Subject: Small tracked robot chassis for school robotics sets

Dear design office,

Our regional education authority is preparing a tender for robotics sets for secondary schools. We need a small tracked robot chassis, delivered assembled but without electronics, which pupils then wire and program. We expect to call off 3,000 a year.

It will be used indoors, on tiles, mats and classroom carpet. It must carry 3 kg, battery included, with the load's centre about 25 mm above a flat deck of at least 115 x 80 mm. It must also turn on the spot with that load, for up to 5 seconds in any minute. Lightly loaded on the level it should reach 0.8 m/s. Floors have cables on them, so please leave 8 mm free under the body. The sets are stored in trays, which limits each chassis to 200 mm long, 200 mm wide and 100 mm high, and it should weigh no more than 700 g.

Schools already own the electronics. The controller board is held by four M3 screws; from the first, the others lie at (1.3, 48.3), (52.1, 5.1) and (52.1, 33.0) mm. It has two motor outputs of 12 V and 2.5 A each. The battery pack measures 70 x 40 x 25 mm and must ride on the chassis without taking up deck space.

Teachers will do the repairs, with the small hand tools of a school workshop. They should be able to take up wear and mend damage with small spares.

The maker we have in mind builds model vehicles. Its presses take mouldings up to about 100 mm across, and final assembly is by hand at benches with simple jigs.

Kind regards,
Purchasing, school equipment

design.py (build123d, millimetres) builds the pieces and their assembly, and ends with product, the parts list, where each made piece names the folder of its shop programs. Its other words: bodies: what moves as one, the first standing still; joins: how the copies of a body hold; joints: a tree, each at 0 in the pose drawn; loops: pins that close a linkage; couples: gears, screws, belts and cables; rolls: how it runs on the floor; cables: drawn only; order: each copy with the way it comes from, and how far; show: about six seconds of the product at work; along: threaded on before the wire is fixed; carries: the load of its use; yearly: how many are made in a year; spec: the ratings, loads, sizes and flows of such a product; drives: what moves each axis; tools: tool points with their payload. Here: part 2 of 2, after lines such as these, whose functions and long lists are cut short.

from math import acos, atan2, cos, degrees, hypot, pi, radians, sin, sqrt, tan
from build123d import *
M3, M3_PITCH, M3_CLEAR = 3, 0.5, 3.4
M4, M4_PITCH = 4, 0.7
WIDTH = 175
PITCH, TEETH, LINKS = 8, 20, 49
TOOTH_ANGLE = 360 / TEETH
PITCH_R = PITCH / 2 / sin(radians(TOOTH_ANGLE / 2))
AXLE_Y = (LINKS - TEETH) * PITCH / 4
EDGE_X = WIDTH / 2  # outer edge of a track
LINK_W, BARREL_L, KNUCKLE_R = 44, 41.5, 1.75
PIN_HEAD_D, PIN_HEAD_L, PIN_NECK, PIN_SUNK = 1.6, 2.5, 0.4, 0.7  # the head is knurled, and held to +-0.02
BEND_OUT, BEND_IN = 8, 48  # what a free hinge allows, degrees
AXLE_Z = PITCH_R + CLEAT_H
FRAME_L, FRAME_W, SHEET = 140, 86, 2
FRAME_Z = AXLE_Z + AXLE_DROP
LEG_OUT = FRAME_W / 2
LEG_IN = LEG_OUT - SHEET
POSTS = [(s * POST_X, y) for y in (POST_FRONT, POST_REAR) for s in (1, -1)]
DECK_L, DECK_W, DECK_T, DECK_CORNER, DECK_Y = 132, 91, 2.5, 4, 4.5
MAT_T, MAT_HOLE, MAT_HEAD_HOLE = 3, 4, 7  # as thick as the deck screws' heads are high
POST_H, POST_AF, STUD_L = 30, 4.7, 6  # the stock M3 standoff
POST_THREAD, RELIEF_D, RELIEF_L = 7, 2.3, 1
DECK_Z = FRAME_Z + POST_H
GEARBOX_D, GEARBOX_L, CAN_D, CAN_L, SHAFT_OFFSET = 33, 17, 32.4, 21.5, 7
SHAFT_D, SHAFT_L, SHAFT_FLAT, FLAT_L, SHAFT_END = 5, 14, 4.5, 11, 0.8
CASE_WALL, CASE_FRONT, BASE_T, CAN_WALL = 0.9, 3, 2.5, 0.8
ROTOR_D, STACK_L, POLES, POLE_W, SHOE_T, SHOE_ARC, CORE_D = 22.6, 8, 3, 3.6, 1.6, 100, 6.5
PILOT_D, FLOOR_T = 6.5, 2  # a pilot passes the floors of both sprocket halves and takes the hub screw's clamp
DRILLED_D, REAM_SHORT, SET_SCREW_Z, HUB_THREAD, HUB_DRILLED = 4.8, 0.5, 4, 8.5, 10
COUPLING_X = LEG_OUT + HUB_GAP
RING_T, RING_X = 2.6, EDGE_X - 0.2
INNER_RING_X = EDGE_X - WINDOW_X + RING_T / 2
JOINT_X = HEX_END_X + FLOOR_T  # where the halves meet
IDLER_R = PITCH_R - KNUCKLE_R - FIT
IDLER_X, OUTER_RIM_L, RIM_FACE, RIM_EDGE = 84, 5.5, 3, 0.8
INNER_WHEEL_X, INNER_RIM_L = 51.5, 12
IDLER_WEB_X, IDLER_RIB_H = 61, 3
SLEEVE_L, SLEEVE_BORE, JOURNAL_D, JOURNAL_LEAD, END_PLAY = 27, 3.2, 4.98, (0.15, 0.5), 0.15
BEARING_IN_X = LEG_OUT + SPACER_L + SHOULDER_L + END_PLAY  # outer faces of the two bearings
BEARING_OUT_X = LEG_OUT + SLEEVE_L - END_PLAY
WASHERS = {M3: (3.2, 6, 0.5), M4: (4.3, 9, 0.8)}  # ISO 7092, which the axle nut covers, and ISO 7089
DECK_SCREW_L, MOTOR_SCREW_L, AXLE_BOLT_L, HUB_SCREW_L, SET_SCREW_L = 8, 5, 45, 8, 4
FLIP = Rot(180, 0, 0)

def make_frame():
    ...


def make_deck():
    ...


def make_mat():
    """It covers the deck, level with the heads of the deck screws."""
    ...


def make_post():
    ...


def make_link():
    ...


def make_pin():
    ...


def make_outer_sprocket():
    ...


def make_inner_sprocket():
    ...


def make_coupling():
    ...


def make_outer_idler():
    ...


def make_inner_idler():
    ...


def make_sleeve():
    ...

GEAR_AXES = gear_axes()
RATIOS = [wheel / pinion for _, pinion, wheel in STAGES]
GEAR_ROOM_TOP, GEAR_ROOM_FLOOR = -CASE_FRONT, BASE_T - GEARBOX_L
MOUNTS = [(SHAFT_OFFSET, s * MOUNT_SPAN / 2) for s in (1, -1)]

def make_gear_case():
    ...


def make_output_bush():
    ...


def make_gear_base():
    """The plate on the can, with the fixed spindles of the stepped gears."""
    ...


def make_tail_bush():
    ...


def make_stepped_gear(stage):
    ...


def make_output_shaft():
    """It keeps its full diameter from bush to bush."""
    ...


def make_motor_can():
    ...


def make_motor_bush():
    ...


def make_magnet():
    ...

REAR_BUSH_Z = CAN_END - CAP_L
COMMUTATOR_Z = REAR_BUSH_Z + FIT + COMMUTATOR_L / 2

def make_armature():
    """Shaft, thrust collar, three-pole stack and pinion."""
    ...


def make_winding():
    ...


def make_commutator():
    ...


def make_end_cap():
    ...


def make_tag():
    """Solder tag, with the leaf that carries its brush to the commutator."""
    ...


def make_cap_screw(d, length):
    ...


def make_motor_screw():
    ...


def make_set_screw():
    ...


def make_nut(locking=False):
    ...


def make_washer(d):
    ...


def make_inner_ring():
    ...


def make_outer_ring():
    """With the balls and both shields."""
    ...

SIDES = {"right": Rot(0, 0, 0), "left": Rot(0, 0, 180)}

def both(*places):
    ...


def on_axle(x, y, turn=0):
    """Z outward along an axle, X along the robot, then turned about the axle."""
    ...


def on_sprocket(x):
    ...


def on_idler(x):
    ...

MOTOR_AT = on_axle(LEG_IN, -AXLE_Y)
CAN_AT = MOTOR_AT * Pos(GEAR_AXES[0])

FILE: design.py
def track_point(pitches):
    """(y, z) on the pins' path: from the top of the sprocket down round it, along the floor, up round the idler and back."""
    half, along = divmod(pitches % LINKS, LINKS / 2)
    angle, run = radians(min(along, TEETH / 2) * TOOTH_ANGLE), max(along - TEETH / 2, 0) * PITCH
    way = -1 if half else 1
    return way * (run - AXLE_Y - PITCH_R * sin(angle)), AXLE_Z + way * PITCH_R * cos(angle)


LEAD_LINK = (TEETH / 2 - 1) / 2  # the first link lies at the front of the sprocket


def pins(travel=0):
    return [track_point(LEAD_LINK + travel + i) for i in range(LINKS)]


def headings(travel=0):
    points = pins(travel)
    return [degrees(atan2(z1 - z, y1 - y)) for (y, z), (y1, z1) in zip(points, points[1:] + points[:1])]


def bends(travel=0):
    """How far each hinge is bent inward when the track has run on by so many pitches."""
    ways = headings(travel)
    return [(ways[i] - ways[i - 1] + 180) % 360 - 180 for i in range(LINKS)]


LINK_PLACES = [Pos(EDGE_X, y, z) * Rot(way, 0, 0) * Rot(0, 180, 0) for (y, z), way in zip(pins(), headings())]

MOTOR = "DC gear motor 33GB-520 12 V 350 rpm, 2 A stalled, with spur reducer"
MOTOR_PARTS = {  # copies in one motor, material, finish, grams
    "Gear case": (1, "zinc", "zinc", 24), "Output bush": (1, "bronze", "bronze", 1.5), "Gear base": (1, "aluminium", "aluminium", 5),
    "Tail bush": (1, "bronze", "bronze", 0.2), "Motor can": (1, "steel", "zinc steel", 19), "Motor bush": (2, "bronze", "bronze", 0.3),
    "Magnet": (2, "ferrite", "dark grey plastic", 6.5), "End cap": (1, "PA6", "black plastic", 2.5), "Brush tag": (2, "brass", "brass", 0.2),
    "Armature": (1, "steel", "steel", 13.5), "Winding": (POLES, "copper", "copper", 2.3), "Commutator": (1, "copper", "copper", 0.6),
    "First gear": (1, "steel", "steel", 2.5), "Second gear": (1, "steel", "steel", 2.9), "Output shaft": (1, "steel", "steel", 7.5)}
SHOW_STEPS, SHOW_SPEED = 4, 4.5  # steps in a pitch, pitches a second
CLOSING_LINK = LINKS // 2  # on the idler, where no teeth are in the way

bodies, joints, joins, loops, couples, drives = {"frame": []}, [], [], [], [], []
order = [{"put": ["Frame-1"]},
         {"put": [f"Post-{i + 1}" for i in range(len(POSTS))], "from": [0, 0, 1], "travel": 15},
         {"put": [f"Post nut-{i + 1}" for i in range(len(POSTS))], "from": [0, 0, -1], "travel": 45}]


def add_running_gear(n, side):
    """Bodies, joints and steps of assembly of one side."""
    def at(*point):
        return list((SIDES[side] * Pos(*point)).position)

    def copies(name, count=1):
        return [f"{name}-{(n - 1) * count + i + 1}" for i in range(count)]

    def motor(*names):
        return [copy for name in names for copy in copies(name, MOTOR_PARTS[name][0])]

    def hinge(name, on, moves, point, **more):
        joints.append({"name": name, "type": "hinge", "on": on, "moves": moves, "at": at(*point), "axis": out, **more})

    def put(name, way, travel):
        return {"put": [name], "from": way, "travel": travel}

    out, inward = at(1, 0, 0), at(-1, 0, 0)
    sprocket, idler, coupling = f"{side} sprocket", f"{side} idler", f"Coupling-{n}"
    halves, fixing = [f"Inner sprocket-{n}", f"Outer sprocket-{n}"], [f"Hub washer-{n}", f"Hub screw-{n}"]

    # Drive: rotor, three spur stages, output shaft, set screw on its flat, coupling, hexagon, keyed and solvent-cemented sprocket halves
    train = [f"{side} rotor", f"{side} first gear", f"{side} second gear", sprocket]
    gears = motor("Armature", "First gear", "Second gear", "Output shaft")
    bodies.update({train[0]: motor("Armature", "Winding", "Commutator"), train[1]: [gears[1]], train[2]: [gears[2]],
                   sprocket: [gears[3], coupling, f"Set screw-{n}", *halves, *fixing]})
    for body, axis in reversed(list(zip(train, GEAR_AXES))):
        hinge(body, "frame", body, (MOTOR_AT * Pos(axis.X, axis.Y, -GEARBOX_L / 2)).position)
    couples.extend({"follows": train[i], "drive": train[i + 1], "ratio": -RATIOS[i], "between": gears[i:i + 2]} for i in (2, 1, 0))
    # 350 rpm gives 0.93 m/s. Both ratings are estimates
    # With 3 kg, level running takes 0.04 N m a side, and a turn on the spot 0.04 + 0.29 x the floor's friction: 0.13 on tiles, 0.22 on a mat,
    # 0.27 on carpet. So loaded turns are short duty, at 12 V and for 5 s in a minute: 0.49 A r.m.s. on carpet, against 0.58 A at the rating.
    # At 6 V it stalls at 0.19 N m, and turns 1.5 kg on carpet
    drives.append({"joint": sprocket, "by": motor("Motor can", "Armature"), "rated": 0.1, "peak": 0.4, "speed": 350 * 6})
    order.extend([{"put": motor(*MOTOR_PARTS), "path": [at(-SHAFT_L - 2, 0, 0), [0, 0, -45]]},
                  {"put": copies("Motor screw", 2), "from": out, "travel": 10},
                  put(coupling, out, 20), put(f"Set screw-{n}", [0, 0, 1], 8),
                  {"group": sprocket, "steps": [{"put": halves[:1]}, put(halves[1], out, 10)]},
                  put(f"@{sprocket}", out, 20), *[put(name, out, 40) for name in fixing]])
    # The coupling is pushed home on the shaft's end, which sets the track's line. The wheel goes on once its cement is dry.
    # The hub screw, at 1.5 N m, draws its washer down on the coupling's pilot (150 MPa), and leaves the plastic unloaded
    joins.append([*halves, "glue"])

    # Idler: its halves are solvent-cemented, and two ball bearings run on a sleeve that the axle bolt clamps to the leg
    # The lock nut stands on a washer that spans the slot, and takes 1.0 N m: 0.95 to 1.5 kN once its insert has had its share, and 150 MPa
    inner, outer, washers = f"Inner idler-{n}", f"Outer idler-{n}", copies("Axle washer", 2)
    bearings = [list(rings) for rings in zip(copies("Bearing outer ring", 2), copies("Bearing inner ring", 2))]
    bodies[idler] = [inner, outer, *[ring for ring, _ in bearings]]
    hinge(idler, "frame", idler, (IDLER_WEB_X, AXLE_Y, AXLE_Z))
    joins.extend([*[[ring, inner, "press"] for ring, _ in bearings], [outer, inner, "glue"]])
    order.extend([{"group": idler, "steps": [
        {"put": [inner]}, {"put": bearings[0], "from": inward, "travel": 10}, {"put": bearings[1], "from": out, "travel": 20}, put(outer, out, 20),
        put(f"Axle sleeve-{n}", inward, 30), put(washers[0], out, 20), put(f"Axle bolt-{n}", out, 65)]},
        put(f"@{idler}", out, 25), put(washers[1], inward, 18), put(f"Axle nut-{n}", inward, 18)])

    # Track: each link hangs on the one before, and the last pin closes the loop
    links, hinge_pins = copies("Track link", LINKS), copies("Track pin", LINKS)
    names = [f"{side} link {i + 1}" for i in range(LINKS)]
    hinge(f"{side} track", "frame", names[0], (EDGE_X - LINK_W / 2, -AXLE_Y, AXLE_Z), range=[-LEAD_LINK * TOOTH_ANGLE, LEAD_LINK * TOOTH_ANGLE])
    couples.append({"follows": f"{side} track", "drive": sprocket, "ratio": 1, "between": [links[0], halves[1]]})
    for i, (point, bend) in enumerate(zip(pins(), bends())):
        bodies[names[i]] = [links[i], hinge_pins[i]]
        joins.append([hinge_pins[i], links[i], "press"])
        if i:
            hinge(f"{side} hinge {i + 1}", names[i - 1], names[i], (EDGE_X - LINK_W / 2, *point), range=[round(-BEND_OUT - bend), round(BEND_IN - bend)], limp=True)
    loops.append({"between": [names[-1], names[0]], "at": at(EDGE_X - LINK_W / 2, *pins()[0]), "axis": out})

    def link_way(i, y, z):
        return at(*((LINK_PLACES[i] * Pos(0, y, z)).position - LINK_PLACES[i].position))

    # The band is pinned flat, with its cleats in a grooved jig whose fence takes the press, then wrapped round the wheels and closed
    laid = [(CLOSING_LINK + 1 + i) % LINKS for i in range(LINKS - 1)]
    order.append(put(links[laid[0]], link_way(laid[0], 0, 1), 12))
    for i in laid[1:]:
        order.extend([put(links[i], link_way(i, 0, 1), 12), put(hinge_pins[i], out, LINK_W)])
    swing = TOOTH_ANGLE + BEND_OUT
    order.extend([{"put": [links[CLOSING_LINK]], "turn": {"at": at(EDGE_X, *pins()[laid[0]]), "axis": out, "angle": swing},
                   "path": [link_way(CLOSING_LINK, -2, 1), link_way(CLOSING_LINK, -1, 2), link_way(CLOSING_LINK, 0, 12)]},
                  put(hinge_pins[CLOSING_LINK], out, LINK_W), put(hinge_pins[laid[0]], out, LINK_W)])


def drive_show(*stations):
    """The chassis drives to each station in turn (in pitches, forward is positive), and both tracks run round their wheels."""
    show, step, rest = [], 0, bends()
    for station in stations:
        while step != station * SHOW_STEPS:
            step += 1 if station * SHOW_STEPS > step else -1
            move = {"roll": step / SHOW_STEPS * PITCH}
            for side, travel in zip(SIDES, (step / SHOW_STEPS, -step / SHOW_STEPS)):
                move[f"{side} sprocket"] = travel * TOOTH_ANGLE
                move[f"{side} idler"] = round(degrees(travel * PITCH / IDLER_R), 2)
                move.update({f"{side} hinge {i + 1}": round(bend - rest[i], 3) for i, bend in enumerate(bends(travel)) if i})
            show.append({"move": move, "seconds": 1 / SHOW_STEPS / SHOW_SPEED, "steady": True})
    return show


for number, name in enumerate(SIDES, 1):
    add_running_gear(number, name)
joins.append(["Mat-1", "Deck-1", "glue"])
order += [{"put": ["Deck-1"], "from": [0, 0, 1], "travel": 10},
          {"put": ["Mat-1"], "from": [0, 0, 1], "travel": 10},
          {"put": [f"Deck screw-{i + 1}" for i in range(len(POSTS))], "from": [0, 0, 1], "travel": 15}]

GREY = "#78879e plastic"
pieces = {
    "Frame": {"folder": "frame", "material": "aluminium 5052-H32", "finish": "#1238c8 anodised"},
    "Deck": {"folder": "deck", "material": "acrylic", "finish": "black plastic"},
    "Coupling": {"folder": "coupling", "material": "aluminium 6061-T6", "finish": "aluminium"},
    "Outer sprocket": {"folder": "outer_sprocket", "material": "ABS", "finish": GREY},
    "Inner sprocket": {"folder": "inner_sprocket", "material": "ABS", "finish": GREY},
    "Outer idler": {"folder": "outer_idler", "material": "ABS", "finish": GREY},
    "Inner idler": {"folder": "inner_idler", "material": "ABS", "finish": "black plastic"},
    "Axle sleeve": {"folder": "axle_sleeve", "material": "stainless steel 303", "finish": "stainless steel"},
    "Track link": {"folder": "track_link", "material": "PA6", "finish": "black plastic"},
    "Track pin": {"folder": "track_pin", "material": "stainless steel 304", "finish": "stainless steel"},
    **{name: {"bought": MOTOR, "material": material, "finish": finish, "grams": grams} for name, (_, material, finish, grams) in MOTOR_PARTS.items()},
    "Mat": {"bought": f"self-adhesive rubber mat {MAT_T} mm, 80 Shore A, die-cut", "material": "rubber", "finish": "dark grey plastic", "grams": 42},
    "Post": {"bought": f"hexagon standoff M3 x {POST_H} + {STUD_L}, male and female", "material": "brass", "finish": "brass", "grams": 4.7, "threads": [
        {"male": True, "d": M3, "pitch": M3_PITCH, "from": [0, 0, -RELIEF_L], "to": [0, 0, -STUD_L]},
        {"male": False, "d": M3, "pitch": M3_PITCH, "from": [0, 0, POST_H], "to": [0, 0, POST_H - POST_THREAD]}]},
    "Bearing inner ring": {"bought": "BEARING 685"},
    "Bearing outer ring": {"bought": "BEARING 685"},
    # Motor screws, set screws and post nuts take threadlocker; hub and deck screws, beside plastics, a nylon patch. Listed plain
    "Deck screw": {"bought": f"ISO4762 M3x{DECK_SCREW_L}", "finish": "stainless steel"},
    "Post nut": {"bought": "ISO4032 M3"},
    "Motor screw": {"bought": f"ISO7045 M3x{MOTOR_SCREW_L}"},
    "Set screw": {"bought": f"ISO4026 M3x{SET_SCREW_L}", "finish": "blackened steel"},
    "Hub screw": {"bought": f"ISO4762 M4x{HUB_SCREW_L}", "finish": "blackened steel"},
    "Hub washer": {"bought": "ISO7089 M4"},
    "Axle bolt": {"bought": f"ISO4762 M3x{AXLE_BOLT_L}", "finish": "blackened steel"},
    "Axle washer": {"bought": "small washer ISO 7092 M3, 300 HV", "material": "steel", "finish": "zinc steel", "grams": 0.08},
    "Axle nut": {"bought": "ISO10511 M3"},
}
pieces["Gear case"]["threads"] = [{"male": False, "d": M3, "pitch": M3_PITCH, "from": [x, y, 0], "to": [x, y, -CASE_FRONT]} for x, y in MOUNTS]

product = {
    "name": "Small tracked robot chassis",
    "yearly": 3000,
    "pieces": pieces, "bodies": bodies, "joins": joins, "joints": joints, "loops": loops, "couples": couples, "drives": drives, "order": order,
    # It runs on its tracks, each with its own motor, and steers by the difference of their speeds.
    # No wheel touches the floor: it stands on the cleats of the lower runs, and goes one pitch for each tooth, 160 mm a turn
    "rolls": {"along": [0, -1, 0], "wheels": []},
    # With the payload's centre 25 mm above the mat it tips at 0.55 g, and the motors can pull 0.9 g: loaded, the buyer's driver ramps
    # to full speed over 0.4 s or more (0.24 g), and it goes no faster than 0.5 m/s among obstacles
    "tools": [{"on": "Mat-1", "at": [0, DECK_Y, DECK_Z + DECK_T + MAT_T], "payload_kg": 3}],
    "carries": [{"on": ["Deck-1"], "newtons": 30}],
    # The chassis is sold without battery, driver, switch, sensors or wires; the four solder tags are its terminals.
    # Supply: the buyer's, 6 to 12 V DC. Each motor takes 0.1 A free and 2 A stalled, from one channel of the buyer's H-bridge on the deck,
    # through two sleeved leads that pass a slot of the frame. Fuse and main switch are the buyer's too.
    "cables": [],
    "show": drive_show(LEAD_LINK, -LEAD_LINK, LEAD_LINK, 0),
    "spec": {"size": [WIDTH, 173, 83.5], "grams": 500, "volts": 12,
             # A stalled motor, and the pull of both runs on its idler
             "loads": [{"joint": "right sprocket", "newton_metres": 0.4},
                       {"on": "Inner idler-1", "newtons": 32, "way": [0, -1, 0], "at": [INNER_WHEEL_X + INNER_RIM_L, AXLE_Y + IDLER_R, AXLE_Z]}]},
}

if __name__ == "__main__":
    post, nut, deck_screw = make_post(), make_nut(), make_cap_screw(M3, DECK_SCREW_L)
    gear_case, output_bush, gear_base, output_shaft = make_gear_case(), make_output_bush(), make_gear_base(), make_output_shaft()
    first_gear, second_gear, tail_bush = make_stepped_gear(0), make_stepped_gear(1), make_tail_bush()
    can, motor_bush, magnet, end_cap, tag = make_motor_can(), make_motor_bush(), make_magnet(), make_end_cap(), make_tag()
    armature, winding, commutator, motor_screw = make_armature(), make_winding(), make_commutator(), make_motor_screw()
    coupling, set_screw, inner_sprocket, outer_sprocket = make_coupling(), make_set_screw(), make_inner_sprocket(), make_outer_sprocket()
    hub_washer, hub_screw = make_washer(M4), make_cap_screw(M4, HUB_SCREW_L)
    inner_idler, outer_idler, sleeve = make_inner_idler(), make_outer_idler(), make_sleeve()
    inner_ring, outer_ring, bearings_at = make_inner_ring(), make_outer_ring(), both(on_idler(BEARING_IN_X), on_idler(BEARING_OUT_X) * FLIP)
    axle_washer, axle_bolt, lock_nut = make_washer(M3), make_cap_screw(M3, AXLE_BOLT_L), make_nut(locking=True)
    link, pin = make_link(), make_pin()
    set_screw_at = on_sprocket(COUPLING_X + SET_SCREW_Z) * Pos(SHAFT_FLAT - SHAFT_D / 2 + SET_SCREW_L, 0) * Rot(0, 90, 0)
    assembly = Compound(children=[
        Pos(0, 0, FRAME_Z) * make_frame(),  # Frame-1
        Pos(0, 0, DECK_Z) * make_deck(),  # Deck-1
        Pos(0, 0, DECK_Z + DECK_T) * make_mat(),  # Mat-1
        *[Pos(x, y, FRAME_Z) * post for x, y in POSTS],  # Post
        *[Pos(x, y, FRAME_Z - SHEET) * FLIP * nut for x, y in POSTS],  # Post nut
        *[Pos(x, y, DECK_Z + DECK_T) * deck_screw for x, y in POSTS],  # Deck screw
        *[place * gear_case for place in both(MOTOR_AT)],  # Gear case
        *[place * output_bush for place in both(MOTOR_AT)],  # Output bush
        *[place * gear_base for place in both(MOTOR_AT)],  # Gear base
        *[place * tail_bush for place in both(MOTOR_AT * Pos(0, 0, GEAR_ROOM_FLOOR))],  # Tail bush
        *[place * output_shaft for place in both(on_sprocket(LEG_IN))],  # Output shaft
        *[place * first_gear for place in both(MOTOR_AT * Pos(GEAR_AXES[1]))],  # First gear
        *[place * second_gear for place in both(MOTOR_AT * Pos(GEAR_AXES[2]))],  # Second gear
        *[place * can for place in both(CAN_AT)],  # Motor can
        *[place * motor_bush for place in both(CAN_AT * Pos(0, 0, GEAR_ROOM_FLOOR), CAN_AT * Pos(0, 0, REAR_BUSH_Z))],  # Motor bush
        *[place * magnet for place in both(CAN_AT, CAN_AT * Rot(0, 0, 180))],  # Magnet
        *[place * armature for place in both(CAN_AT)],  # Armature
        *[place * winding for place in both(*[CAN_AT * Rot(0, 0, i * 360 / POLES) for i in range(POLES)])],  # Winding
        *[place * commutator for place in both(CAN_AT * Pos(0, 0, COMMUTATOR_Z))],  # Commutator
        *[place * end_cap for place in both(CAN_AT)],  # End cap
        *[place * tag for place in both(CAN_AT, CAN_AT * Rot(0, 0, 180))],  # Brush tag
        *[place * motor_screw for place in both(*[MOTOR_AT * Pos(x, y, SHEET) for x, y in MOUNTS])],  # Motor screw
        *[place * coupling for place in both(on_axle(COUPLING_X, -AXLE_Y))],  # Coupling
        *[place * set_screw for place in both(set_screw_at)],  # Set screw
        *[place * inner_sprocket for place in both(on_sprocket(INNER_RING_X))],  # Inner sprocket
        *[place * outer_sprocket for place in both(on_sprocket(RING_X))],  # Outer sprocket
        *[place * hub_washer for place in both(on_sprocket(JOINT_X + FLOOR_T))],  # Hub washer
        *[place * hub_screw for place in both(on_sprocket(JOINT_X + FLOOR_T + WASHERS[M4][2]))],  # Hub screw
        *[place * sleeve for place in both(on_idler(LEG_OUT))],  # Axle sleeve
        *[place * inner_ring for place in bearings_at],  # Bearing inner ring
        *[place * outer_ring for place in bearings_at],  # Bearing outer ring
        *[place * inner_idler for place in both(on_idler(IDLER_WEB_X))],  # Inner idler
        *[place * outer_idler for place in both(on_idler(IDLER_X))],  # Outer idler
        *[place * axle_washer for place in both(on_idler(LEG_OUT + SLEEVE_L), on_idler(LEG_IN) * FLIP)],  # Axle washer
        *[place * axle_bolt for place in both(on_idler(LEG_OUT + SLEEVE_L + WASHERS[M3][2]))],  # Axle bolt
        *[place * lock_nut for place in both(on_idler(LEG_IN - WASHERS[M3][2]) * FLIP)],  # Axle nut
        *[place * link for place in both(*LINK_PLACES)],  # Track link
        *[place * pin for place in both(*[p * Pos(PIN_SUNK, 0) * Rot(0, -90, 0) for p in LINK_PLACES])],  # Track pin
    ])
